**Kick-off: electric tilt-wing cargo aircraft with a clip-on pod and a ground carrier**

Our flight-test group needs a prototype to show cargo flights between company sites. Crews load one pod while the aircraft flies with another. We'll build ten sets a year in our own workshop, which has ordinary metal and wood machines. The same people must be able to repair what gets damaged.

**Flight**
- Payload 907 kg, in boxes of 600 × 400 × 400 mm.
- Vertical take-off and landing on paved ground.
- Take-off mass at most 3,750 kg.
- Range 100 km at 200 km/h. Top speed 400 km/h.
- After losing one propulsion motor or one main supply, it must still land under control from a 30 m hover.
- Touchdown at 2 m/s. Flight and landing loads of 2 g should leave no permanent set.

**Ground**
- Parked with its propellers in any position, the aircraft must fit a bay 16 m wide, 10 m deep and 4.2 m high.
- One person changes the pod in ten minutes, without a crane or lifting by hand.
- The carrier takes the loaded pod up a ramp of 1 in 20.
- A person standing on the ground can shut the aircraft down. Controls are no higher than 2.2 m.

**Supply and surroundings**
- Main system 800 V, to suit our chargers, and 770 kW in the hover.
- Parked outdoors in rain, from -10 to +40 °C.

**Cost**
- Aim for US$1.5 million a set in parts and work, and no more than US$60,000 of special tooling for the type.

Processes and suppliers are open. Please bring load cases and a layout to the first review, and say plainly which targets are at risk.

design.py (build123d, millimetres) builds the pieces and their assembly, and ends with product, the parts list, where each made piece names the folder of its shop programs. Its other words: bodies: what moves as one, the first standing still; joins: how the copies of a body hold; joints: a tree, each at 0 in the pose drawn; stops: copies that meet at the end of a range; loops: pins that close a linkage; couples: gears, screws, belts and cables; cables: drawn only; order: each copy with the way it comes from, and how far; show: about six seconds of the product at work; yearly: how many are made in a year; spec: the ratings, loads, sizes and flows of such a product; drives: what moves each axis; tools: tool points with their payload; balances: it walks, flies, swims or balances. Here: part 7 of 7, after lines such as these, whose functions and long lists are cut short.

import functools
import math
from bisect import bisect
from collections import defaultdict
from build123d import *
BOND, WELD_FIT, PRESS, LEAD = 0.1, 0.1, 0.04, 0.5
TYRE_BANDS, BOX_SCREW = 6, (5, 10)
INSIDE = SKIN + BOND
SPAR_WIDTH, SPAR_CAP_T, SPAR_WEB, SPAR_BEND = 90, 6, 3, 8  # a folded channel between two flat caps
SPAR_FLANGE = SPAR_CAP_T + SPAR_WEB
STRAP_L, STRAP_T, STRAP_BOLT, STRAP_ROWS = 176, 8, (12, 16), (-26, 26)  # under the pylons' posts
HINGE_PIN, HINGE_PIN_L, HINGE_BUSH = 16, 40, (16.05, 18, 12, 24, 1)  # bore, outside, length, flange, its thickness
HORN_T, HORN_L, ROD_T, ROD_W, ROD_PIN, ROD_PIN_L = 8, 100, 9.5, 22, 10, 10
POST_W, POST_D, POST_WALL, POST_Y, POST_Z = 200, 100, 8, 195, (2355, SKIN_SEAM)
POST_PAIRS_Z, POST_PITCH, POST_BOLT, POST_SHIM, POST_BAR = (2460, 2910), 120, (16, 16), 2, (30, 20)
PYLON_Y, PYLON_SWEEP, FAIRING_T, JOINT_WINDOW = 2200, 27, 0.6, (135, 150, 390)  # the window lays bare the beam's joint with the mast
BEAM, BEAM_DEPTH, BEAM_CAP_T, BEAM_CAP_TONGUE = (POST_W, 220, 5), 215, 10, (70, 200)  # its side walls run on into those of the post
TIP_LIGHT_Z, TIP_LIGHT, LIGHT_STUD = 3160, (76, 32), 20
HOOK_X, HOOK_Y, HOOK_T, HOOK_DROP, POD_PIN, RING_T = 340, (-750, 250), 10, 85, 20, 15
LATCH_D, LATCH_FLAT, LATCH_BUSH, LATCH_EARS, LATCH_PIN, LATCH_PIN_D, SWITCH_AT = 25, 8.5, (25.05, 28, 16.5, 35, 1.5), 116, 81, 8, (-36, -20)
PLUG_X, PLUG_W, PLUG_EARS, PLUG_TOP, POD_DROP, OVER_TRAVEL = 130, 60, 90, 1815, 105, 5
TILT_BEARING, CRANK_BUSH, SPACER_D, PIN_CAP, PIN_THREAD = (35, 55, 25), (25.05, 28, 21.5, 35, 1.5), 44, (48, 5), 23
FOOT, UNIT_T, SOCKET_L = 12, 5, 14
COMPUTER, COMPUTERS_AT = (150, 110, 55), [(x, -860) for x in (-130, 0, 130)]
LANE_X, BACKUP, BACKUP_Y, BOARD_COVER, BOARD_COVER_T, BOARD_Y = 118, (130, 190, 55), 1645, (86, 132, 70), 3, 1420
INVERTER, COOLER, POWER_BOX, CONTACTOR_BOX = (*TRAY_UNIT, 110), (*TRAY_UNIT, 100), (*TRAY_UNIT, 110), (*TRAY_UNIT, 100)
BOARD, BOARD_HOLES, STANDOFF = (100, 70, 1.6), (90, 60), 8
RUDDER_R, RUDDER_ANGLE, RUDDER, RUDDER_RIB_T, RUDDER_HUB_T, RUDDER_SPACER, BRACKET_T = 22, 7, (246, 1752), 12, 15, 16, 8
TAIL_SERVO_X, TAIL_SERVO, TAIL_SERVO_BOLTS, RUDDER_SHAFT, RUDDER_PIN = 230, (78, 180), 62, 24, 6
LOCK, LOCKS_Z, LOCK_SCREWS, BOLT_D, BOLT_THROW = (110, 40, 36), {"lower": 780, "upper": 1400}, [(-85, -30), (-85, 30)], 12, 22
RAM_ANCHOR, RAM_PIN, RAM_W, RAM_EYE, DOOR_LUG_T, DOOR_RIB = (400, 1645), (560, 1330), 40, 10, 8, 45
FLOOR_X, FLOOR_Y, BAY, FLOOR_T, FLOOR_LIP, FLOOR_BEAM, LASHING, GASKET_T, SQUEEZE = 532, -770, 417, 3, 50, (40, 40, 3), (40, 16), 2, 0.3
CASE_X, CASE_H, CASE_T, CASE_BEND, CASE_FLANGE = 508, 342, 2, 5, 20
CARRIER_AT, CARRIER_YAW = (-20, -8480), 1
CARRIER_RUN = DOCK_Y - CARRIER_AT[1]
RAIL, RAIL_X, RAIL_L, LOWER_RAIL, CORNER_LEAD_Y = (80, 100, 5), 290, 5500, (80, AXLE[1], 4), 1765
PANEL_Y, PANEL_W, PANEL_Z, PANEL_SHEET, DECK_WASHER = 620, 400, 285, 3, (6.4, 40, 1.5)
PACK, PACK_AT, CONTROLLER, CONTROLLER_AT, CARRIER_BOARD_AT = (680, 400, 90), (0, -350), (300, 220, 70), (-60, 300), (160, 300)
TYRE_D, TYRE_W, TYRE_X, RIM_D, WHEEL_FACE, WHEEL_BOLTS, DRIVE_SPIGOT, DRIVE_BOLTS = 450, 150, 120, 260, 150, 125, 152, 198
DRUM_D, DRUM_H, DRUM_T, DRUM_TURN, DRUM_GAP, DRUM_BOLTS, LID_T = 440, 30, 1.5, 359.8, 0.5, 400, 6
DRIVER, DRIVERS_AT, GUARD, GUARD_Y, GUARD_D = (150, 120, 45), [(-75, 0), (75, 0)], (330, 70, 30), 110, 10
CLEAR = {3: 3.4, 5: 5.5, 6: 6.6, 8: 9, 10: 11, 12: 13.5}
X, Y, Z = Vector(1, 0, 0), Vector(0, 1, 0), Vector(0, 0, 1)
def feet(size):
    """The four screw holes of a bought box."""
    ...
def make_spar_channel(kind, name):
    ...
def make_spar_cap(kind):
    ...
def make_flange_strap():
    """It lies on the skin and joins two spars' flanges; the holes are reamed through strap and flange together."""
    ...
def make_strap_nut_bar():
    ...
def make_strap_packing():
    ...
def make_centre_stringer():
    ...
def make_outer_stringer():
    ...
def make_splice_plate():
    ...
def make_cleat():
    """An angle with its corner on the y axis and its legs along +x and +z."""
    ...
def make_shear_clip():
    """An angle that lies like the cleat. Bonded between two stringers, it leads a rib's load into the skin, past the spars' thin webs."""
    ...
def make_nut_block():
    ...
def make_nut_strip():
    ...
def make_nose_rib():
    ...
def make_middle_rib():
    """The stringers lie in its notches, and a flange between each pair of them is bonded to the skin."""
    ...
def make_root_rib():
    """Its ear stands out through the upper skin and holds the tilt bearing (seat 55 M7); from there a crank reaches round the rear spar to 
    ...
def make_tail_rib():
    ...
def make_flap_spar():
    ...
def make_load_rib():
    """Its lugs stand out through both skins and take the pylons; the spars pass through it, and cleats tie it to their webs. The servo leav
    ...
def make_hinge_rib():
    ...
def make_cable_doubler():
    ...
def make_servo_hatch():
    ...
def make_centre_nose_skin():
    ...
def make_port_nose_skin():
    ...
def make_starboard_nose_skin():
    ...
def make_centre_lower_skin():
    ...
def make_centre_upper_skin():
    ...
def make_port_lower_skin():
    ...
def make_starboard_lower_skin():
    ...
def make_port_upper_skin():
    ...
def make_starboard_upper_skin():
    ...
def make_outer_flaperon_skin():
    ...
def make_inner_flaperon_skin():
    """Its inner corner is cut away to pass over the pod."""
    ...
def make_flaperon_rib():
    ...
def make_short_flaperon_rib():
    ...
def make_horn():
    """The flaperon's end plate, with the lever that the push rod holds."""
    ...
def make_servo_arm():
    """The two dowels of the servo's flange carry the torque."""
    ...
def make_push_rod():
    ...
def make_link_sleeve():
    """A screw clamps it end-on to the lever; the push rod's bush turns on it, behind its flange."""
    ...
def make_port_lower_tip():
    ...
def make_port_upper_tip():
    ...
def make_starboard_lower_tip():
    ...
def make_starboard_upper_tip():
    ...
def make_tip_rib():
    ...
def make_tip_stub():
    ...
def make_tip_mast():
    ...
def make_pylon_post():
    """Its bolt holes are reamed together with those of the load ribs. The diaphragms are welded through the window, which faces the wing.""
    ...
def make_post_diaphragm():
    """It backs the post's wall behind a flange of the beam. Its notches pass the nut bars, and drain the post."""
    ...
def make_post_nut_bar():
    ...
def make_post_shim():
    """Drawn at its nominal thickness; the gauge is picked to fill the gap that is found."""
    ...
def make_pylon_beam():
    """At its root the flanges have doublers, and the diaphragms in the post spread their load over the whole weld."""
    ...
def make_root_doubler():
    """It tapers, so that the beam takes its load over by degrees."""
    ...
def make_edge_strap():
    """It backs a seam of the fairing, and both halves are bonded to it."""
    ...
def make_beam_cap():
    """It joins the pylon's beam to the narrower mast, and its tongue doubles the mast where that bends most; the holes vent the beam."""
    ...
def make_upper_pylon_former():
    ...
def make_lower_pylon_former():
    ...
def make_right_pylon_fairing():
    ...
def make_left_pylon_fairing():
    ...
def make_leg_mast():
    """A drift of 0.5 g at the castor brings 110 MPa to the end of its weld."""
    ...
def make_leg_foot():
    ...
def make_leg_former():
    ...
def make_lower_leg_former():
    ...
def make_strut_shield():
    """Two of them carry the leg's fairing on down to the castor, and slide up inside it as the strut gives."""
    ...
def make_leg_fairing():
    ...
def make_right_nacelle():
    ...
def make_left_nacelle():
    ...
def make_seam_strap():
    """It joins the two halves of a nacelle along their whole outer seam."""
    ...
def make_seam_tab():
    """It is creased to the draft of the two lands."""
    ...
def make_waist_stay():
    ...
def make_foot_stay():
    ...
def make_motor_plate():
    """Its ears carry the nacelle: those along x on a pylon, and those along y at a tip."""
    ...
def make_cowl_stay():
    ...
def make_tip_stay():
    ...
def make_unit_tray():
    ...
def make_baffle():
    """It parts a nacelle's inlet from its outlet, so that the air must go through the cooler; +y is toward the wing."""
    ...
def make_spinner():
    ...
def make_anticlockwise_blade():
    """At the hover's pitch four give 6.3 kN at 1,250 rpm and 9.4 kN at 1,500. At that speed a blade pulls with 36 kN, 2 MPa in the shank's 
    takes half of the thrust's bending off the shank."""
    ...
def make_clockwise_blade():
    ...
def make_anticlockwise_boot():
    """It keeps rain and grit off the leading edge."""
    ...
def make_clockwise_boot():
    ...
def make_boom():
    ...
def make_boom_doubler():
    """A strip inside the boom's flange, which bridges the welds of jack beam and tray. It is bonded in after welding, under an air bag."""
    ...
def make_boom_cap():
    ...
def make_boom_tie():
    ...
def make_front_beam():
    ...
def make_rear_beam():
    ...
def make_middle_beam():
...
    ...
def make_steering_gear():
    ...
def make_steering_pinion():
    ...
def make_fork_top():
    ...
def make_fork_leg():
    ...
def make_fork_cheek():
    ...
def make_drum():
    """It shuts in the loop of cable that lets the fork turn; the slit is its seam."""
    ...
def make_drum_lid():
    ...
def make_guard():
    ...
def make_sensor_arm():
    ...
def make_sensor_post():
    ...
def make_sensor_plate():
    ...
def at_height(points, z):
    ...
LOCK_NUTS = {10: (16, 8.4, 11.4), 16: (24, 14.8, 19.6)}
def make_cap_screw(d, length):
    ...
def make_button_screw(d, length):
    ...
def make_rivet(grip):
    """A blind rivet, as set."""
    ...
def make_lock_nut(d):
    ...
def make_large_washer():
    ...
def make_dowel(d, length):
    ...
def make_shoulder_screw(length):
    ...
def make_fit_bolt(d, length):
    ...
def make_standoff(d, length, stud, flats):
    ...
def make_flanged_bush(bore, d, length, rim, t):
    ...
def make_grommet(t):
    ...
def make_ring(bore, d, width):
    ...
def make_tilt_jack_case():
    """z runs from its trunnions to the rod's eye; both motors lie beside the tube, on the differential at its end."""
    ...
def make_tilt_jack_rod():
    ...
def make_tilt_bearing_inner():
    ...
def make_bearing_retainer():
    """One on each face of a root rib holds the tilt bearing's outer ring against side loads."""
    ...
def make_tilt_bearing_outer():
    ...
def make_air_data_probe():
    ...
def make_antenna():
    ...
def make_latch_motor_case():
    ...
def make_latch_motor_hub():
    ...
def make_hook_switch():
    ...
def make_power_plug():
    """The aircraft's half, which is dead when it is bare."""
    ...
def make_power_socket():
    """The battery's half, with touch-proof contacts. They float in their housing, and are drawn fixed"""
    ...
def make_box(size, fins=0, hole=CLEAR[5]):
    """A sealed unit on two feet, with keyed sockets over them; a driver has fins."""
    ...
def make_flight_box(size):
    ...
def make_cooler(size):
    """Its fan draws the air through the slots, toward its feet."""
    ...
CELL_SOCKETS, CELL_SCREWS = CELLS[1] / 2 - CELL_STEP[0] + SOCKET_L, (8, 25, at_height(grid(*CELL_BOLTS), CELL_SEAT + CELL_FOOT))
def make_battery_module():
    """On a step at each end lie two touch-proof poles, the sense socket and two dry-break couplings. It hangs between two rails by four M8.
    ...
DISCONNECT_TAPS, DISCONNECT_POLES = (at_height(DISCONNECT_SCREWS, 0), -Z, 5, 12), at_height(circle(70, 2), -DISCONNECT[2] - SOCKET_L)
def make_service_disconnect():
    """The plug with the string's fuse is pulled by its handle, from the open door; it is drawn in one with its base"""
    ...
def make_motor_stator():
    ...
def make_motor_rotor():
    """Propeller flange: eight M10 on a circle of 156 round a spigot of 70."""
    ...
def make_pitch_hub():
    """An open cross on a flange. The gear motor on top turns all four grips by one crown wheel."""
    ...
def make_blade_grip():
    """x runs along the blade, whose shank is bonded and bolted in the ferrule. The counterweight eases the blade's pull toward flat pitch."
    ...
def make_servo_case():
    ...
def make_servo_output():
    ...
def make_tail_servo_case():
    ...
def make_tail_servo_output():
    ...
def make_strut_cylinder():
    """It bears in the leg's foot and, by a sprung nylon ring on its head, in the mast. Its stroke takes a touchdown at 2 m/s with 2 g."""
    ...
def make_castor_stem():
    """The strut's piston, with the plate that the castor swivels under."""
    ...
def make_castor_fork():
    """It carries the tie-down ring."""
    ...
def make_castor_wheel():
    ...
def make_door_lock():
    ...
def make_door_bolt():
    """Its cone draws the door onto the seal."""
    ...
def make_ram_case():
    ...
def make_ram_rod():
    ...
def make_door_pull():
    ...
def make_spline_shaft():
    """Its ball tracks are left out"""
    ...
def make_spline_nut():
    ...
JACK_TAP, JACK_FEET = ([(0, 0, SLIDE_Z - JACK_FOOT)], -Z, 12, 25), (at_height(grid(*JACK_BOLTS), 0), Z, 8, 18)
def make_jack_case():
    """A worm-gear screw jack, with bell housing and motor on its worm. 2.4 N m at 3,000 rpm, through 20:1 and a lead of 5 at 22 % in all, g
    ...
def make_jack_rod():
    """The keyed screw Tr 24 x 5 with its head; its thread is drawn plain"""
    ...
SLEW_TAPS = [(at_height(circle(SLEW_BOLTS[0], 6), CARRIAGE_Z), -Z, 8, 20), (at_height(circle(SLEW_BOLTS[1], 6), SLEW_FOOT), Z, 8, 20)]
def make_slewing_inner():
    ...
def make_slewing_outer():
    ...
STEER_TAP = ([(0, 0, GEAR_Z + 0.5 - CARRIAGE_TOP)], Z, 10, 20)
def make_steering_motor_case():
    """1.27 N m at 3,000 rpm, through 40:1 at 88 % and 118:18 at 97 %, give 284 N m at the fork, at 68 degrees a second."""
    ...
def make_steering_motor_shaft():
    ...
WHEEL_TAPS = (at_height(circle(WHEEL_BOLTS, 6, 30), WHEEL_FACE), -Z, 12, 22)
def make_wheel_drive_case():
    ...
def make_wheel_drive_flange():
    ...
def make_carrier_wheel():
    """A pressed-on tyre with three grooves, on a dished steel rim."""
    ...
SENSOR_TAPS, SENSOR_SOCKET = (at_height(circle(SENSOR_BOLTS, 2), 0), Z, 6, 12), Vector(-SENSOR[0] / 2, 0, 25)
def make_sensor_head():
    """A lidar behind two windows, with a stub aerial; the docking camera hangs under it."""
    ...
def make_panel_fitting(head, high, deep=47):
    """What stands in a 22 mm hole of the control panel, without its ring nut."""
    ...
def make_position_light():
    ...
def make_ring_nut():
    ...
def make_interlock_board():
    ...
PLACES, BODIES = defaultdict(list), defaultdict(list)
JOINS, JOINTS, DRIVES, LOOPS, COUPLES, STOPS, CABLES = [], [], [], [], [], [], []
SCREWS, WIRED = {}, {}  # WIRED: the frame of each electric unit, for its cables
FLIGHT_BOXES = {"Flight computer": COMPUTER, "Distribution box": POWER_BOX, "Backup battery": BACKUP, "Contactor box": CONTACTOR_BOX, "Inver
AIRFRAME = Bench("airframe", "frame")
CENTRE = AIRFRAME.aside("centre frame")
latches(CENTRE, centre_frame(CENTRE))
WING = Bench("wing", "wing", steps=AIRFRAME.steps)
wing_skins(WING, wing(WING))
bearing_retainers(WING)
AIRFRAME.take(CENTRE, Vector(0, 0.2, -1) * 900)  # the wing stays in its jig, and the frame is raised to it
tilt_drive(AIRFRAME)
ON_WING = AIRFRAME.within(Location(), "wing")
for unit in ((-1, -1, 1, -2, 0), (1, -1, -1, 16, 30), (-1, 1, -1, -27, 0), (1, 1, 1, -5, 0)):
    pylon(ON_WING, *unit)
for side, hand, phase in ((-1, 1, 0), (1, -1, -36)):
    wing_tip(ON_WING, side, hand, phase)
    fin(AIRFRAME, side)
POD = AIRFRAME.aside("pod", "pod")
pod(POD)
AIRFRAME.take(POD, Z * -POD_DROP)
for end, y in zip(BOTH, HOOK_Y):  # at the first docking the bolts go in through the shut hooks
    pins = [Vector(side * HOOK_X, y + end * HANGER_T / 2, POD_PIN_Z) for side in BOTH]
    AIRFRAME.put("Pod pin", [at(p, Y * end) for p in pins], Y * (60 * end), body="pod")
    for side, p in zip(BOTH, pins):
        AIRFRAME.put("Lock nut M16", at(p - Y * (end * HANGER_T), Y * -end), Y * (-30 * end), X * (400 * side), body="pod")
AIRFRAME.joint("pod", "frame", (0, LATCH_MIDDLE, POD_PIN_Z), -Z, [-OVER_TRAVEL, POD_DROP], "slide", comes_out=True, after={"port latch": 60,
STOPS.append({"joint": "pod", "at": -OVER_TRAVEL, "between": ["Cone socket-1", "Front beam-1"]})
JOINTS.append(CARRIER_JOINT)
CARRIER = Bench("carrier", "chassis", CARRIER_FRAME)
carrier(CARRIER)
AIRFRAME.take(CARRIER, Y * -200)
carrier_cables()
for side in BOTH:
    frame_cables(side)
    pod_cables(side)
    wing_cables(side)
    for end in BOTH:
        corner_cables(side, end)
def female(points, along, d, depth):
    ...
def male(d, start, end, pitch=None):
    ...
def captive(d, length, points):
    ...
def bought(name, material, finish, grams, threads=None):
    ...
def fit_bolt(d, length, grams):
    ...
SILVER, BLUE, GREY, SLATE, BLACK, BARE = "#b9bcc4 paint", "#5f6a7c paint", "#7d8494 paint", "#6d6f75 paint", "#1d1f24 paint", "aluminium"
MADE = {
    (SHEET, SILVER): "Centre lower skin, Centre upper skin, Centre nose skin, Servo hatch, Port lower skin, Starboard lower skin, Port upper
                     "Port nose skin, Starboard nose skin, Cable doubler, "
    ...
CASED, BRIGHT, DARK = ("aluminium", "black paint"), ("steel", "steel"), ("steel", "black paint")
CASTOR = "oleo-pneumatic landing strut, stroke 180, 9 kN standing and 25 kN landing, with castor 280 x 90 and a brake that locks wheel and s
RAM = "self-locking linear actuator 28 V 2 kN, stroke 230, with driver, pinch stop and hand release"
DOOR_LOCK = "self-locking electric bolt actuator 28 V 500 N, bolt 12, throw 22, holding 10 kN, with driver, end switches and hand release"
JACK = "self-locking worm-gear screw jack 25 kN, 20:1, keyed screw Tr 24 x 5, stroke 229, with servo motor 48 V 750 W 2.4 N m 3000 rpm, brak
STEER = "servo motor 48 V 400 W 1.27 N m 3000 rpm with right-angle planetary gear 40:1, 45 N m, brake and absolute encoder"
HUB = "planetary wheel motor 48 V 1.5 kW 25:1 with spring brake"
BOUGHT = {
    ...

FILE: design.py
    "Latch bush": bought("flanged composite bush 25 x 28 x 16.5, flange 35", *BRIGHT, 20),
    "Rudder spacer": bought("spacer sleeve 16.2 x 24 x 16", "aluminium", "aluminium", 11),
    "Shoulder screw": bought("shoulder screw 10 x 10, M8, ISO 7379, 12.9", *BRIGHT, 20, male(8, 0, -13)),
    "Long shoulder screw": bought("shoulder screw 10 x 40, M8, ISO 7379, 12.9", *BRIGHT, 39, male(8, 0, -13)),
    "Fit bolt 12x16": fit_bolt(*STRAP_BOLT, 39),
    "Fit bolt 16x16": fit_bolt(*POST_BOLT, 75),
    "Spar rivet": {**bought("blind rivet 4.8 x 16, ISO 15977, painted head", "aluminium", SILVER, 1.2), "set": True},
    "Cap rivet": {**bought("blind rivet 4.8 x 12, ISO 15977, painted head", "aluminium", SILVER, 1), "set": True},
    "Fairing rivet": {**bought("blind rivet 4.8 x 12, ISO 15977, painted head", "aluminium", BLUE, 1), "set": True},
    "Deck washer": bought("mudguard washer 6.4 x 40 x 1.5, black zinc", "steel", "blackened steel", 14),
    "Large washer": bought("large washer ISO 7093 M10", *BRIGHT, 12),
    "Board standoff": bought("male-female hexagon standoff M3 x 8 + 6", "brass", "brass", 2, male(3, 0, -6) + female([(0, 0, STANDOFF)], -Z, 3, 6)),
    "Drum post": bought("male-female hexagon standoff M6 x 30 + 10", "brass", "brass", 21, male(6, 0, -10) + female([(0, 0, DRUM_H)], -Z, 6, 12)),
    "Hook switch": bought("proximity switch M12 for steel at 2.5 mm, dry contact 28 V 2 A, normally open", "brass", "chrome", 25, male(12, 0, -40, 1)),
    "Power plug": bought("blind-mate power plug 1000 V 800 A, 1200 A for two minutes, with earth, bus and interlock contacts", "PA6-GF30", "black plastic", 450),
    "Power socket": bought("sealed touch-proof floating blind-mate power socket 1000 V 800 A, 1200 A for two minutes, with earth, bus and interlock contacts", "PA6-GF30", "black plastic", 1400,
                           female(*SOCKET_TAPS)),
    "Air data probe": bought("heated pitot-static probe 28 V 60 W with pressure sensors", *CASED, 250),
    "Position light": bought("sealed LED position and strobe light 28 V 8 W, stud M22 x 1.5", "PC", "white plastic", 110, male(22, 0, -LIGHT_STUD, 1.5)),
    "Antenna": bought("active satellite and radio antenna", "ASA", "white plastic", 180),
    "Flight computer": bought("flight computer 28 V 25 W with inertial unit, satellite receiver, air data and radio", *CASED, 900),
    "Backup battery": bought("backup battery 28 V 10 Ah with protection, thermistor, charger and master relay", *CASED, 2400),
    "Distribution box": bought("distribution box 800 V with six 250 A fuses and a 28 V 4 kW converter", *CASED, 8500),
    "Contactor box": bought("contactor box 800 V 1200 A with battery management, precharge, insulation monitor and a 28 V 600 W converter", *CASED, 5500),
    "Service disconnect": bought("sealed manual service disconnect 1000 V with 900 A fuse", "PA6-GF30", "orange plastic", 1300, female(*DISCONNECT_TAPS)),
    "Burst vent": bought("pressure relief vent M22 x 1.5 for battery cases", "aluminium", "aluminium", 50, male(22, 0, -13, 1.5)),
    "Glazing bed": bought("bead of elastic polyurethane glazing adhesive", "rubber", "black rubber", 650),
    "Battery module": bought("lithium battery module 2 x 100 V 25 kWh with cold plates, protection, cell monitors and thermistors", "aluminium", "grey paint", 102000, captive(*CELL_SCREWS)),
    "Strut cylinder": bought(CASTOR, *CASED, 2600),
    "Castor stem": bought(CASTOR, "steel", "steel", 4200),
    "Castor fork": bought(CASTOR, *DARK, 3500),
    "Castor wheel": bought(CASTOR, "rubber", "black rubber", 5000),
    "Door lock": bought(DOOR_LOCK, *CASED, 420),
    "Door bolt": bought(DOOR_LOCK, *BRIGHT, 55),
    "Door ram case": bought(RAM, *CASED, 1100),
    "Door ram rod": bought(RAM, *BRIGHT, 350),
    "Door pull": bought("recessed pull 200 x 26", "ABS", "black plastic", 35),
    "Lift actuator case": bought(JACK, *CASED, 6200, female(*JACK_FEET)),
    "Lift actuator rod": bought(JACK, *BRIGHT, 1200, female(*JACK_TAP)),
    "Spline shaft": bought("ball spline shaft 40 x 441, both ends turned to 30", *BRIGHT, 4100),
    "Spline nut": bought("flanged double ball spline nut 40 x 60 x 154, static moment 3 kN m", *BRIGHT, 1900),
    "Slewing ring inner": bought("sealed four-point slewing ring 115 x 240 x 40, aluminium with wire races", "aluminium", "aluminium", 1500, female(*SLEW_TAPS[0])),
    "Slewing ring outer": bought("sealed four-point slewing ring 115 x 240 x 40, aluminium with wire races", *CASED, 2100, female(*SLEW_TAPS[1])),
    "Steering motor case": bought(STEER, *CASED, 3300),
    "Steering motor shaft": bought(STEER, *BRIGHT, 300, female(*STEER_TAP)),
    "Wheel drive case": bought(HUB, *CASED, 14000),
    "Wheel drive flange": bought(HUB, *DARK, 3500, female(*WHEEL_TAPS)),
    "Carrier wheel": bought("wheel 450 x 150 with foam-filled tyre, six holes on 125", "rubber", "black rubber", 13000),
    "Motor driver": bought("two-axis servo driver 48 V 60 A with brake outputs", "aluminium", GREY, 900),
    "Carrier battery": bought("lithium battery 48 V 4.8 kWh with protection, thermistors, fuse, main contactor and an always-live fused 28 V output", *CASED, 36000),
    "Carrier controller": bought("vehicle controller 48 V with radio, inclinometer and fused outputs", *CASED, 2800),
    "Sensor head": bought("lidar and docking camera 48 V 15 W", *CASED, 1300, female(*SENSOR_TAPS)),
    "Stop button": bought("emergency stop button 22 mm, 40 mm head, twist release, 2 NC", "PA6", "red plastic", 56, male(22, 0, -13, 1.5)),
    "Key switch": bought("key switch 22 mm, two poles, 48 V 2 A", "PA6", "chrome", 60, male(22, 0, -13, 1.5)),
    "Master switch": bought("rotary switch 22 mm, two poles, 48 V 2 A", "PA6", "black plastic", 50, male(22, 0, -13, 1.5)),
    "Charging socket": bought("charging socket 22 mm, 48 V 30 A", "PA6", "black plastic", 50, male(22, 0, -13, 1.5)),
    "Ring nut": bought("panel nut M22 x 1.5", "PA6", "grey plastic", 4, [{"male": False, "d": 22, "pitch": 1.5, "from": [0, 0, 0], "to": [0, 0, 6]}]),
    "Hinge pin": {"bought": f"ISO2338 {HINGE_PIN}x{HINGE_PIN_L}"},
    "Latch pin": bought(f"hardened dowel pin {LATCH_PIN_D} m6 x 40, steel, ISO 8734", *BRIGHT, 16),
    "Pod pin": fit_bolt(POD_PIN, HANGER_T, 165),
    "Rudder pin": bought(f"hardened dowel pin {RUDDER_PIN} m6 x 40, steel, ISO 8734", *BRIGHT, 9),
    **{f"Grommet {t} mm": {**bought(f"push-in rubber grommet for a 35 mm hole, 35 x 28, {t} mm panel", "rubber", "black rubber", 5), "flexible": True} for t in (CASE_T, SPAR_WEB, LOWER_RAIL[2], RAIL[2], LID_T, POST_WALL)},
    **{f"Lock nut M{d}": {"bought": f"ISO7040 M{d}"} for d in LOCK_NUTS},
}
BOUGHT |= {name: {**BOUGHT[name], "threads": captive(*BOX_SCREW, at_height(feet(size), UNIT_T))} for name, size in FLIGHT_BOXES.items()}
PIECES = {name: {"folder": name.lower().replace(" ", "_"), "material": material, "finish": finish} for (material, finish), names in MADE.items() for name in names.split(", ")}
for name in ("Port lower tip", "Port upper tip", "Starboard lower tip", "Starboard upper tip"):
    PIECES[name]["inside"] = BLACK


def every(ending, value):
    """One move for all joints whose name ends so."""
    return {joint["name"]: value for joint in JOINTS if joint["name"].endswith(ending)}


def copies(name, piece):
    return [place * piece for place in PLACES[name]]


if __name__ == "__main__":
    assembly = Compound(children=[
        *copies("Boom", make_boom()),  # Boom
        *copies("Front beam", make_front_beam()),  # Front beam
        *copies("Middle beam", make_middle_beam()),  # Middle beam
        *copies("Rear beam", make_rear_beam()),  # Rear beam
        *copies("Boom tie", make_boom_tie()),  # Boom tie
        *copies("Jack beam", make_jack_beam()),  # Jack beam
        *copies("Cable bridge", make_cable_bridge()),  # Cable bridge
        *copies("Pivot lug", make_pivot_lug()),  # Pivot lug
        *copies("Girder gusset", make_girder_gusset()),  # Girder gusset
        *copies("Jack lug", make_jack_lug()),  # Jack lug
        *copies("Lower chord", make_member("Lower chord")),  # Lower chord
        *copies("Upper chord", make_member("Upper chord")),  # Upper chord
        *copies("Nose chord", make_member("Nose chord")),  # Nose chord
        *copies("Nose post", make_member("Nose post")),  # Nose post
        *copies("Girder post", make_member("Girder post")),  # Girder post
        *copies("Girder brace", make_member("Girder brace")),  # Girder brace
        *copies("Rear diagonal", make_member("Rear diagonal")),  # Rear diagonal
        *copies("Cabane post", make_member("Cabane post")),  # Cabane post
        *copies("Cabane brace", make_member("Cabane brace")),  # Cabane brace
        *copies("Cabane head", make_member("Cabane head")),  # Cabane head
        *copies("Cross tube", make_member("Cross tube")),  # Cross tube
        *copies("Girder tie", make_member("Girder tie")),  # Girder tie
        *copies("Plan brace", make_member("Plan brace")),  # Plan brace
        *copies("Sway brace", make_member("Sway brace")),  # Sway brace
        *copies("Mount gusset", make_mount_gusset()),  # Mount gusset
        *copies("Unit tray", make_unit_tray()),  # Unit tray
        *copies("Boom cap", make_boom_cap()),  # Boom cap
        *copies("Boom doubler", make_boom_doubler()),  # Boom doubler
        *copies("Fin saddle", make_fin_saddle()),  # Fin saddle
        *copies("Scoop bow", make_scoop_bow()),  # Scoop bow

        *copies("Avionics shelf", make_avionics_shelf()),  # Avionics shelf
        *copies("Power shelf", make_power_shelf()),  # Power shelf
        *copies("Latch bush", make_flanged_bush(*LATCH_BUSH)),  # Latch bush
        *copies("Hook switch", make_hook_switch()),  # Hook switch
        *copies("Latch motor case", make_latch_motor_case()),  # Latch motor case
        *copies("Latch motor hub", make_latch_motor_hub()),  # Latch motor hub
        *copies("Latch shaft", make_latch_shaft()),  # Latch shaft
        *copies("Latch pin", make_dowel(LATCH_PIN_D, 40)),  # Latch pin
        *copies("Hook", make_hook()),  # Hook
        *copies("Large washer", make_large_washer()),  # Large washer
        *copies("Guide cone", make_guide_cone()),  # Guide cone
        *copies("Pin cap", make_pin_cap()),  # Pin cap
        *copies("Power plug", make_power_plug()),  # Power plug
        *copies("Flight computer", make_flight_box(COMPUTER)),  # Flight computer
        *copies("Stop button", make_panel_fitting(40, 39)),  # Stop button
        *copies("Key switch", make_panel_fitting(30, 20)),  # Key switch
        *copies("Master switch", make_panel_fitting(36, 24)),  # Master switch
        *copies("Charging socket", make_panel_fitting(32, 24)),  # Charging socket
        *copies("Ring nut", make_ring_nut()),  # Ring nut
        *copies("Distribution box", make_flight_box(POWER_BOX)),  # Distribution box
        *copies("Backup battery", make_flight_box(BACKUP)),  # Backup battery
        *copies("Board standoff", make_standoff(3, STANDOFF, 6, 5.5)),  # Board standoff
        *copies("Interlock board", make_interlock_board()),  # Interlock board
        *copies("Board cover", make_board_cover()),  # Board cover
        *copies("Air data probe", make_air_data_probe()),  # Air data probe
        *copies("Antenna", make_antenna()),  # Antenna
        *copies("Scoop", make_scoop()),  # Scoop
        *copies("Scoop divider", make_scoop_divider()),  # Scoop divider
        *copies("Centre rear channel", make_spar_channel("Centre", "rear")),  # Centre rear channel
        *copies("Centre front channel", make_spar_channel("Centre", "front")),  # Centre front channel
        *copies("Outer rear channel", make_spar_channel("Outer", "rear")),  # Outer rear channel
        *copies("Outer front channel", make_spar_channel("Outer", "front")),  # Outer front channel
        *copies("Centre spar cap", make_spar_cap("Centre")),  # Centre spar cap
        *copies("Outer spar cap", make_spar_cap("Outer")),  # Outer spar cap
        *copies("Spar rivet", make_rivet(INSIDE + SPAR_FLANGE)),  # Spar rivet
        *copies("Cap rivet", make_rivet(INSIDE + SPAR_CAP_T)),  # Cap rivet
        *copies("Root rib", make_root_rib()),  # Root rib
        *copies("Middle rib", make_middle_rib()),  # Middle rib
        *copies("Cleat", make_cleat()),  # Cleat
        *copies("Shear clip", make_shear_clip()),  # Shear clip
        *copies("Tilt bearing inner", make_tilt_bearing_inner()),  # Tilt bearing inner
        *copies("Tilt bearing outer", make_tilt_bearing_outer()),  # Tilt bearing outer
        *copies("Crank bush", make_flanged_bush(*CRANK_BUSH)),  # Crank bush
        *copies("Nose rib", make_nose_rib()),  # Nose rib
        *copies("Tail rib", make_tail_rib()),  # Tail rib
        *copies("Flap spar", make_flap_spar()),  # Flap spar
        *copies("Hinge rib", make_hinge_rib()),  # Hinge rib
        *copies("Load rib", make_load_rib()),  # Load rib
        *copies("Servo case", make_servo_case()),  # Servo case
        *copies("Servo output", make_servo_output()),  # Servo output
        *copies("Servo arm", make_servo_arm()),  # Servo arm
        *copies("Splice plate", make_splice_plate()),  # Splice plate
        *copies("Inner flaperon skin", make_inner_flaperon_skin()),  # Inner flaperon skin
        *copies("Flaperon rib", make_flaperon_rib()),  # Flaperon rib
        *copies("Short flaperon rib", make_short_flaperon_rib()),  # Short flaperon rib
        *copies("Horn", make_horn()),  # Horn
        *copies("Hinge bush", make_flanged_bush(*HINGE_BUSH)),  # Hinge bush
        *copies("Hinge pin", make_dowel(HINGE_PIN, HINGE_PIN_L)),  # Hinge pin
        *copies("Strap nut bar", make_strap_nut_bar()),  # Strap nut bar
        *copies("Strap packing", make_strap_packing()),  # Strap packing
        *copies("Outer flaperon skin", make_outer_flaperon_skin()),  # Outer flaperon skin
        *copies("Tip mast", make_tip_mast()),  # Tip mast
        *copies("Cowl stay", make_cowl_stay()),  # Cowl stay
        *copies("Motor plate", make_motor_plate()),  # Motor plate
        *copies("Tip stub", make_tip_stub()),  # Tip stub
        *copies("Tip rib", make_tip_rib()),  # Tip rib
        *copies("Nut block", make_nut_block()),  # Nut block
        *copies("Centre lower skin", make_centre_lower_skin()),  # Centre lower skin
        *copies("Centre stringer", make_centre_stringer()),  # Centre stringer
        *copies("Centre upper skin", make_centre_upper_skin()),  # Centre upper skin
        *copies("Nut strip", make_nut_strip()),  # Nut strip
        *copies("Cable doubler", make_cable_doubler()),  # Cable doubler
        *copies("Centre nose skin", make_centre_nose_skin()),  # Centre nose skin
        *copies("Starboard lower skin", make_starboard_lower_skin()),  # Starboard lower skin
        *copies("Outer stringer", make_outer_stringer()),  # Outer stringer
        *copies("Starboard upper skin", make_starboard_upper_skin()),  # Starboard upper skin
        *copies("Starboard nose skin", make_starboard_nose_skin()),  # Starboard nose skin
        *copies("Port lower skin", make_port_lower_skin()),  # Port lower skin
        *copies("Port upper skin", make_port_upper_skin()),  # Port upper skin
        *copies("Port nose skin", make_port_nose_skin()),  # Port nose skin
        *copies("Flange strap", make_flange_strap()),  # Flange strap
        *copies("Fit bolt 12x16", make_fit_bolt(*STRAP_BOLT)),  # Fit bolt 12x16
        *copies("Push rod", make_push_rod()),  # Push rod
        *copies("Link sleeve", make_link_sleeve()),  # Link sleeve
        *copies("Shoulder screw", make_shoulder_screw(ROD_PIN_L)),  # Shoulder screw
        *copies("Servo hatch", make_servo_hatch()),  # Servo hatch
        *copies("Bearing retainer", make_bearing_retainer()),  # Bearing retainer
        *copies("Tilt spacer", make_tilt_spacer()),  # Tilt spacer
        *copies("Tilt pin", make_tilt_pin()),  # Tilt pin
        *copies("Tilt jack case", make_tilt_jack_case()),  # Tilt jack case
        *copies("Tilt jack rod", make_tilt_jack_rod()),  # Tilt jack rod
        *copies("Trunnion bush", make_trunnion_bush()),  # Trunnion bush
        *copies("Crank pin", make_crank_pin()),  # Crank pin
        *copies("Pylon post", make_pylon_post()),  # Pylon post
        *copies("Pylon beam", make_pylon_beam()),  # Pylon beam
        *copies("Root doubler", make_root_doubler()),  # Root doubler
        *copies("Edge strap", make_edge_strap()),  # Edge strap
        *copies("Fairing rivet", make_rivet(FAIRING_T + BOND + BEAM[2])),  # Fairing rivet
        *copies("Beam cap", make_beam_cap()),  # Beam cap
        *copies("Upper pylon former", make_upper_pylon_former()),  # Upper pylon former
        *copies("Lower pylon former", make_lower_pylon_former()),  # Lower pylon former
        *copies("Leg mast", make_leg_mast()),  # Leg mast
        *copies("Leg former", make_leg_former()),  # Leg former
        *copies("Lower leg former", make_lower_leg_former()),  # Lower leg former
        *copies("Leg foot", make_leg_foot()),  # Leg foot
        *copies("Baffle", make_baffle()),  # Baffle
        *copies("Post diaphragm", make_post_diaphragm()),  # Post diaphragm
        *copies("Post nut bar", make_post_nut_bar()),  # Post nut bar
        *copies("Left pylon fairing", make_left_pylon_fairing()),  # Left pylon fairing
        *copies("Right pylon fairing", make_right_pylon_fairing()),  # Right pylon fairing
        *copies("Post shim", make_post_shim()),  # Post shim
        *copies("Fit bolt 16x16", make_fit_bolt(*POST_BOLT)),  # Fit bolt 16x16
        *copies("Castor stem", make_castor_stem()),  # Castor stem
        *copies("Strut cylinder", make_strut_cylinder()),  # Strut cylinder
        *copies("Castor fork", make_castor_fork()),  # Castor fork
        *copies("Castor wheel", make_castor_wheel()),  # Castor wheel
        *copies("Strut shield", make_strut_shield()),  # Strut shield
        *copies("Leg fairing", make_leg_fairing()),  # Leg fairing
        *copies("Motor stator", make_motor_stator()),  # Motor stator
        *copies("Motor rotor", make_motor_rotor()),  # Motor rotor
        *copies("Inverter", make_flight_box(INVERTER)),  # Inverter
        *copies("Cooler", make_cooler(COOLER)),  # Cooler
        *copies("Left nacelle", make_left_nacelle()),  # Left nacelle
        *copies("Right nacelle", make_right_nacelle()),  # Right nacelle
        *copies("Seam strap", make_seam_strap()),  # Seam strap
        *copies("Seam tab", make_seam_tab()),  # Seam tab
        *copies("Waist stay", make_waist_stay()),  # Waist stay
        *copies("Foot stay", make_foot_stay()),  # Foot stay
        *copies("Tip stay", make_tip_stay()),  # Tip stay
        *copies("Spinner", make_spinner()),  # Spinner
        *copies("Pitch hub", make_pitch_hub()),  # Pitch hub
        *copies("Blade grip", make_blade_grip()),  # Blade grip
        *copies("Anticlockwise blade", make_anticlockwise_blade()),  # Anticlockwise blade
        *copies("Clockwise blade", make_clockwise_blade()),  # Clockwise blade
        *copies("Anticlockwise boot", make_anticlockwise_boot()),  # Anticlockwise boot
        *copies("Clockwise boot", make_clockwise_boot()),  # Clockwise boot
        *copies("Starboard lower tip", make_starboard_lower_tip()),  # Starboard lower tip
        *copies("Position light", make_position_light()),  # Position light
        *copies("Starboard upper tip", make_starboard_upper_tip()),  # Starboard upper tip
        *copies("Fin root rib", make_fin_root_rib()),  # Fin root rib
        *copies("Fin spar", make_fin_spar()),  # Fin spar
        *copies("Fin first rib", make_fin_first_rib()),  # Fin first rib
        *copies("Fin second rib", make_fin_second_rib()),  # Fin second rib
        *copies("Fin middle rib", make_fin_middle_rib()),  # Fin middle rib
        *copies("Rear fin spar", make_rear_fin_spar()),  # Rear fin spar
        *copies("Fin outer rib", make_fin_outer_rib()),  # Fin outer rib
        *copies("Fin tip rib", make_fin_tip_rib()),  # Fin tip rib
        *copies("Servo bracket", make_servo_bracket()),  # Servo bracket
        *copies("Rudder bracket", make_rudder_bracket()),  # Rudder bracket
        *copies("Fin skin", make_fin_skin()),  # Fin skin
        *copies("Tail servo case", make_tail_servo_case()),  # Tail servo case
        *copies("Tail servo output", make_tail_servo_output()),  # Tail servo output
        *copies("Rudder skin", make_rudder_skin()),  # Rudder skin
        *copies("Rudder rib", make_rudder_rib()),  # Rudder rib
        *copies("Rudder root rib", make_rudder_root_rib()),  # Rudder root rib
        *copies("Rudder pin", make_dowel(RUDDER_PIN, 40)),  # Rudder pin
        *copies("Rudder spacer", make_ring(HINGE_PIN + 0.2, 24, RUDDER_SPACER)),  # Rudder spacer
        *copies("Port lower tip", make_port_lower_tip()),  # Port lower tip
        *copies("Port upper tip", make_port_upper_tip()),  # Port upper tip
        *copies("Nose ring", make_nose_ring()),  # Nose ring
        *copies("Keel", make_keel()),  # Keel
        *copies("Front ring", make_front_ring()),  # Front ring
        *copies("Rear ring", make_rear_ring()),  # Rear ring
        *copies("Bearer", make_bearer()),  # Bearer
        *copies("Pod foot", make_pod_foot()),  # Pod foot
        *copies("Battery case", make_battery_case()),  # Battery case
        *copies("Battery rail", make_battery_rail()),  # Battery rail
        *copies("Seam beam", make_seam_beam()),  # Seam beam
        *copies("Floor beam", make_floor_beam()),  # Floor beam
        *copies("Front case wall", make_front_case_wall()),  # Front case wall
        *copies("Rear case wall", make_rear_case_wall()),  # Rear case wall
        *copies("Spine", make_spine()),  # Spine
        *copies("Cone socket", make_cone_socket()),  # Cone socket
        *copies("Slotted socket", make_slotted_socket()),  # Slotted socket
        *copies("Side brace", make_side_brace()),  # Side brace
        *copies("Side frame", make_side_frame()),  # Side frame
        *copies("Roof brace", make_roof_brace()),  # Roof brace
        *copies("Frame knuckle", make_frame_knuckle()),  # Frame knuckle
        *copies("Tail deck", make_tail_deck()),  # Tail deck
        *copies("Nose side former", make_nose_side_former()),  # Nose side former
        *copies("Starboard nose side", make_starboard_nose_side()),  # Starboard nose side
        *copies("Rear side former", make_rear_side_former()),  # Rear side former
        *copies("Starboard rear side", make_starboard_rear_side()),  # Starboard rear side
        *copies("Port nose side", make_port_nose_side()),  # Port nose side
        *copies("Port rear side", make_port_rear_side()),  # Port rear side
        *copies("Side ledge", make_side_ledge()),  # Side ledge
        *copies("Front ledge", make_front_ledge()),  # Front ledge
        *copies("Rear ledge", make_rear_ledge()),  # Rear ledge
        *copies("Canopy bow", make_canopy_bow()),  # Canopy bow
        *copies("Roof", make_roof()),  # Roof
        *copies("Tail panel", make_tail_panel()),  # Tail panel
        *copies("Rear belly", make_rear_belly()),  # Rear belly
        *copies("Front belly", make_front_belly()),  # Front belly
        *copies("Bumper seat", make_bumper_seat()),  # Bumper seat
        *copies("Hanger cheek", make_hanger_cheek()),  # Hanger cheek
        *copies("Power socket", make_power_socket()),  # Power socket
        *copies("Hanger seal", make_hanger_seal()),  # Hanger seal
        *copies("Socket seal", make_socket_seal()),  # Socket seal
        *copies("Burst vent", make_panel_fitting(40, 15, 13)),  # Burst vent
        *copies("Contactor box", make_flight_box(CONTACTOR_BOX)),  # Contactor box
        *copies("Service disconnect", make_service_disconnect()),  # Service disconnect
        *copies("Battery module", make_battery_module()),  # Battery module
        *copies("Floor gasket", make_floor_gasket()),  # Floor gasket
        *copies("Pod floor", make_pod_floor()),  # Pod floor
        *copies("Door seal", make_door_seal()),  # Door seal
        *copies("Door ram case", make_ram_case()),  # Door ram case
        *copies("Door ram rod", make_ram_rod()),  # Door ram rod
        *copies("Long shoulder screw", make_shoulder_screw(RAM_W)),  # Long shoulder screw
        *copies("Door frame", make_door_frame()),  # Door frame
        *copies("Door lug", make_door_lug()),  # Door lug
        *copies("Door strike", make_door_strike()),  # Door strike
        *copies("Door rib", make_door_rib()),  # Door rib
        *copies("Door knuckle", make_door_knuckle()),  # Door knuckle
        *copies("Front door former", make_front_door_former()),  # Front door former
        *copies("Rear door former", make_rear_door_former()),  # Rear door former
        *copies("Starboard door", make_starboard_door()),  # Starboard door
        *copies("Door pull", make_door_pull()),  # Door pull
        *copies("Door lock", make_door_lock()),  # Door lock
        *copies("Door bolt", make_door_bolt()),  # Door bolt
        *copies("Port door", make_port_door()),  # Port door
        *copies("Glazing bed", make_glazing_bed()),  # Glazing bed
        *copies("Canopy", make_canopy()),  # Canopy
        *copies("Bumper", make_bumper()),  # Bumper
        *copies("Pod pin", make_fit_bolt(POD_PIN, HANGER_T)),  # Pod pin
        *copies("Rail", make_rail()),  # Rail
        *copies("Axle beam", make_axle_beam()),  # Axle beam
        *copies("Lower rail", make_lower_rail()),  # Lower rail
        *copies("Joist", make_joist()),  # Joist
        *copies("Outrigger", make_outrigger()),  # Outrigger
        *copies("Locator outrigger", make_locator_outrigger()),  # Locator outrigger
        *copies("Deck end", make_deck_end()),  # Deck end
        *copies("Equipment pan", make_equipment_pan()),  # Equipment pan
        *copies("Control panel", make_control_panel()),  # Control panel
        *copies("Carrier battery", make_box(PACK, hole=CLEAR[6])),  # Carrier battery
        *copies("Carrier controller", make_box(CONTROLLER)),  # Carrier controller
        *copies("Tower foot", make_tower_foot()),  # Tower foot
        *copies("Tower cheek", make_tower_cheek()),  # Tower cheek
        *copies("Sensor arm", make_sensor_arm()),  # Sensor arm
        *copies("Sensor plate", make_sensor_plate()),  # Sensor plate
        *copies("Sensor head", make_sensor_head()),  # Sensor head
        *copies("Axle nut plate", make_axle_nut_plate()),  # Axle nut plate
        *copies("Tower shim", make_tower_shim()),  # Tower shim
        *copies("Lift actuator case", make_jack_case()),  # Lift actuator case
        *copies("Lift actuator rod", make_jack_rod()),  # Lift actuator rod
        *copies("Spline shaft", make_spline_shaft()),  # Spline shaft
        *copies("Stop ring", make_stop_ring()),  # Stop ring
        *copies("Carriage", make_carriage()),  # Carriage
        *copies("Carriage rib", make_carriage_rib()),  # Carriage rib
        *copies("Guide plate", make_guide_plate()),  # Guide plate
        *copies("Sensor post", make_sensor_post()),  # Sensor post
        *copies("Spline nut", make_spline_nut()),  # Spline nut
        *copies("Slewing ring inner", make_slewing_inner()),  # Slewing ring inner
        *copies("Slewing ring outer", make_slewing_outer()),  # Slewing ring outer
        *copies("Steering gear", make_steering_gear()),  # Steering gear
        *copies("Fork top", make_fork_top()),  # Fork top
        *copies("Fork leg", make_fork_leg()),  # Fork leg
        *copies("Fork cheek", make_fork_cheek()),  # Fork cheek
        *copies("Wheel drive case", make_wheel_drive_case()),  # Wheel drive case
        *copies("Wheel drive flange", make_wheel_drive_flange()),  # Wheel drive flange
        *copies("Carrier wheel", make_carrier_wheel()),  # Carrier wheel
        *copies("Steering motor case", make_steering_motor_case()),  # Steering motor case
        *copies("Steering motor shaft", make_steering_motor_shaft()),  # Steering motor shaft
        *copies("Steering pinion", make_steering_pinion()),  # Steering pinion
        *copies("Drum post", make_standoff(6, DRUM_H, 10, 10)),  # Drum post
        *copies("Drum lid", make_drum_lid()),  # Drum lid
        *copies("Drum", make_drum()),  # Drum
        *copies("Guard", make_guard()),  # Guard
        *copies("Motor driver", make_box(DRIVER, fins=8)),  # Motor driver
        *copies("Tower top", make_tower_top()),  # Tower top
        *copies("Deck", make_deck()),  # Deck
        *copies("End cover", make_end_cover()),  # End cover
        *copies("Deck washer", make_ring(*DECK_WASHER)),  # Deck washer
        *copies("Locator", make_locator()),  # Locator
        *copies("Grommet 2 mm", make_grommet(2)),  # Grommet 2 mm
        *copies("Grommet 3 mm", make_grommet(3)),  # Grommet 3 mm
        *copies("Grommet 4 mm", make_grommet(4)),  # Grommet 4 mm
        *copies("Grommet 5 mm", make_grommet(5)),  # Grommet 5 mm
        *copies("Grommet 6 mm", make_grommet(6)),  # Grommet 6 mm
        *copies("Grommet 8 mm", make_grommet(8)),  # Grommet 8 mm
        *copies("Lock nut M10", make_lock_nut(10)),  # Lock nut M10
        *copies("Lock nut M16", make_lock_nut(16)),  # Lock nut M16
        *copies("Button screw M5x10", make_button_screw(5, 10)),  # Button screw M5x10
        *copies("Button screw M5x12", make_button_screw(5, 12)),  # Button screw M5x12
        *copies("Button screw M5x8", make_button_screw(5, 8)),  # Button screw M5x8
        *copies("Button screw M6x12", make_button_screw(6, 12)),  # Button screw M6x12
        *copies("Screw M10x100", make_cap_screw(10, 100)),  # Screw M10x100
        *copies("Screw M10x20", make_cap_screw(10, 20)),  # Screw M10x20
        *copies("Screw M10x25", make_cap_screw(10, 25)),  # Screw M10x25
        *copies("Screw M10x30", make_cap_screw(10, 30)),  # Screw M10x30
        *copies("Screw M10x35", make_cap_screw(10, 35)),  # Screw M10x35
        *copies("Screw M10x40", make_cap_screw(10, 40)),  # Screw M10x40
        *copies("Screw M10x45", make_cap_screw(10, 45)),  # Screw M10x45
        *copies("Screw M12x30", make_cap_screw(12, 30)),  # Screw M12x30
        *copies("Screw M12x35", make_cap_screw(12, 35)),  # Screw M12x35
        *copies("Screw M12x40", make_cap_screw(12, 40)),  # Screw M12x40

        *copies("Screw M3x6", make_cap_screw(3, 6)),  # Screw M3x6
        *copies("Screw M5x10", make_cap_screw(5, 10)),  # Screw M5x10
        *copies("Screw M6x12", make_cap_screw(6, 12)),  # Screw M6x12
        *copies("Screw M6x16", make_cap_screw(6, 16)),  # Screw M6x16
        *copies("Screw M6x20", make_cap_screw(6, 20)),  # Screw M6x20
        *copies("Screw M8x20", make_cap_screw(8, 20)),  # Screw M8x20
        *copies("Screw M8x25", make_cap_screw(8, 25)),  # Screw M8x25
        *copies("Screw M8x30", make_cap_screw(8, 30)),  # Screw M8x30
        *copies("Screw M8x35", make_cap_screw(8, 35)),  # Screw M8x35
        *copies("Screw M8x50", make_cap_screw(8, 50)),  # Screw M8x50
    ])

product = {
    "name": "Tilt-wing cargo aircraft with pod and ground carrier",
    "yearly": 10,
    "pieces": {**PIECES, **BOUGHT, **SCREWS},
    "bodies": dict(BODIES),
    "joins": JOINS,
    "joints": JOINTS,
    "stops": STOPS,
    "loops": LOOPS,
    "couples": COUPLES,
    "drives": DRIVES,
    # 800 V, each 480 A in the hover and 1,000 A alone: four modules with the fused service disconnect in the string's middle, contactor box, socket, plug and
    #   distribution box, by two leads of 150 mm2. From there a hybrid cable with a 250 A fuse runs to one half of every inverter (2 x 25 mm2, 28 V and bus), and
    #   three phases and a resolver run on to one winding of the motor; its slip ring feeds the pitch hub, and the inverter its cooler and tip light. The rail floats under an
    #   insulation monitor; the screens and the plug's earth contact bond every case to the frames. The modules' sense leads end in the contactor box, which opens
    #   on a cell's fault; its own converter feeds the battery's cooler, a door ram and two door bolts. A pod on the ground is charged through its roof sockets.
    # 28 V, each 140 A: the converter in the distribution box, and a backup battery behind the master switch, which the charging socket tops up. Fused leads with the
    #   bus run to that side's flaperon servos, tail servo, latch motor and flight computer (probe, antenna, and on to the middle computer), and to one motor of
    #   each tilt jack (45 A, brake); all have drivers of their own. The interlock board's relay holds the contactors shut, through plug and socket, only while
    #   that side's two hook switches, the key and the stop button are all closed; it also enables the jacks' drivers.
    # 48 V, 200 A: the carrier's battery, its contactor and the controller. A 60 A cable runs to each corner's first driver (steering, lift, their brakes),
    #   and on to the second (wheel and its brake); each sensor head has a lead of its own. Stop button and key lie in the loops of the third
    #   interlock board, which lives on the battery's own 28 V output and works the contactor.
    "cables": CABLES,
    "tools": [{"on": "Pod floor-2", "at": [0, FLOOR_Y, FLOOR_TOP], "payload_kg": 907}],
    # It flies, with 3,380 kg at take-off. In the hover a propeller lifts up to 6.3 kN, at 1,250 rpm, 1,060 N m and 138 kW; with one unit out, 9.4 kN at 1,620 N m.
    # On the wing the blades turn on by 14 degrees for 200 km/h, and by 24 for 400.
    "balances": True,
    "order": AIRFRAME.steps,
    "show": [
        {"move": every("bolt", BOLT_THROW), "seconds": 0.1},
        {"move": {**every("steering", 35), **every(" door", 60)}, "seconds": 0.7},
        {"move": {**every("steering", 0), **every(" door", 0)}, "seconds": 0.7},
        {"move": {"travel.slide": CARRIER_RUN, "travel.turn": -CARRIER_YAW, **every("wheel", math.degrees(2 * CARRIER_RUN / TYRE_D)), **every("bolt", 0)}, "seconds": 1.5},
        {"move": {"pod": -OVER_TRAVEL, **every("lift", POD_DROP + OVER_TRAVEL)}, "seconds": 0.4},
        {"move": every("latch", 60), "seconds": 0.3},
        {"move": {"pod": POD_DROP, **every("lift", 0)}, "seconds": 0.5},
        {"move": {"pod": -OVER_TRAVEL, **every("lift", POD_DROP + OVER_TRAVEL)}, "seconds": 0.5},
        {"move": every("latch", 0), "seconds": 0.3},
        {"move": {"pod": 0, **every("lift", 0)}, "seconds": 0.3},
        {"move": {"travel.slide": 0, "travel.turn": 0, **every("wheel", 0), **every("propeller", 720)}, "seconds": 1.2},
        {"move": {"tilt": 90, **every("propeller", 2520), **every("pitch", 24), **every("flaperon", 20), **every("ruddervator", 20)}, "seconds": 2.2},
    ],
    "spec": {"grams": 2700000, "volts": 800, "watts": 770000, "loads": [
        {"on": "Pod floor-2", "newtons": 8900, "way": [0, 0, -1], "at": [0, FLOOR_Y, FLOOR_TOP]},
        {"joint": "tilt", "newton_metres": 14000},
    ]},
}
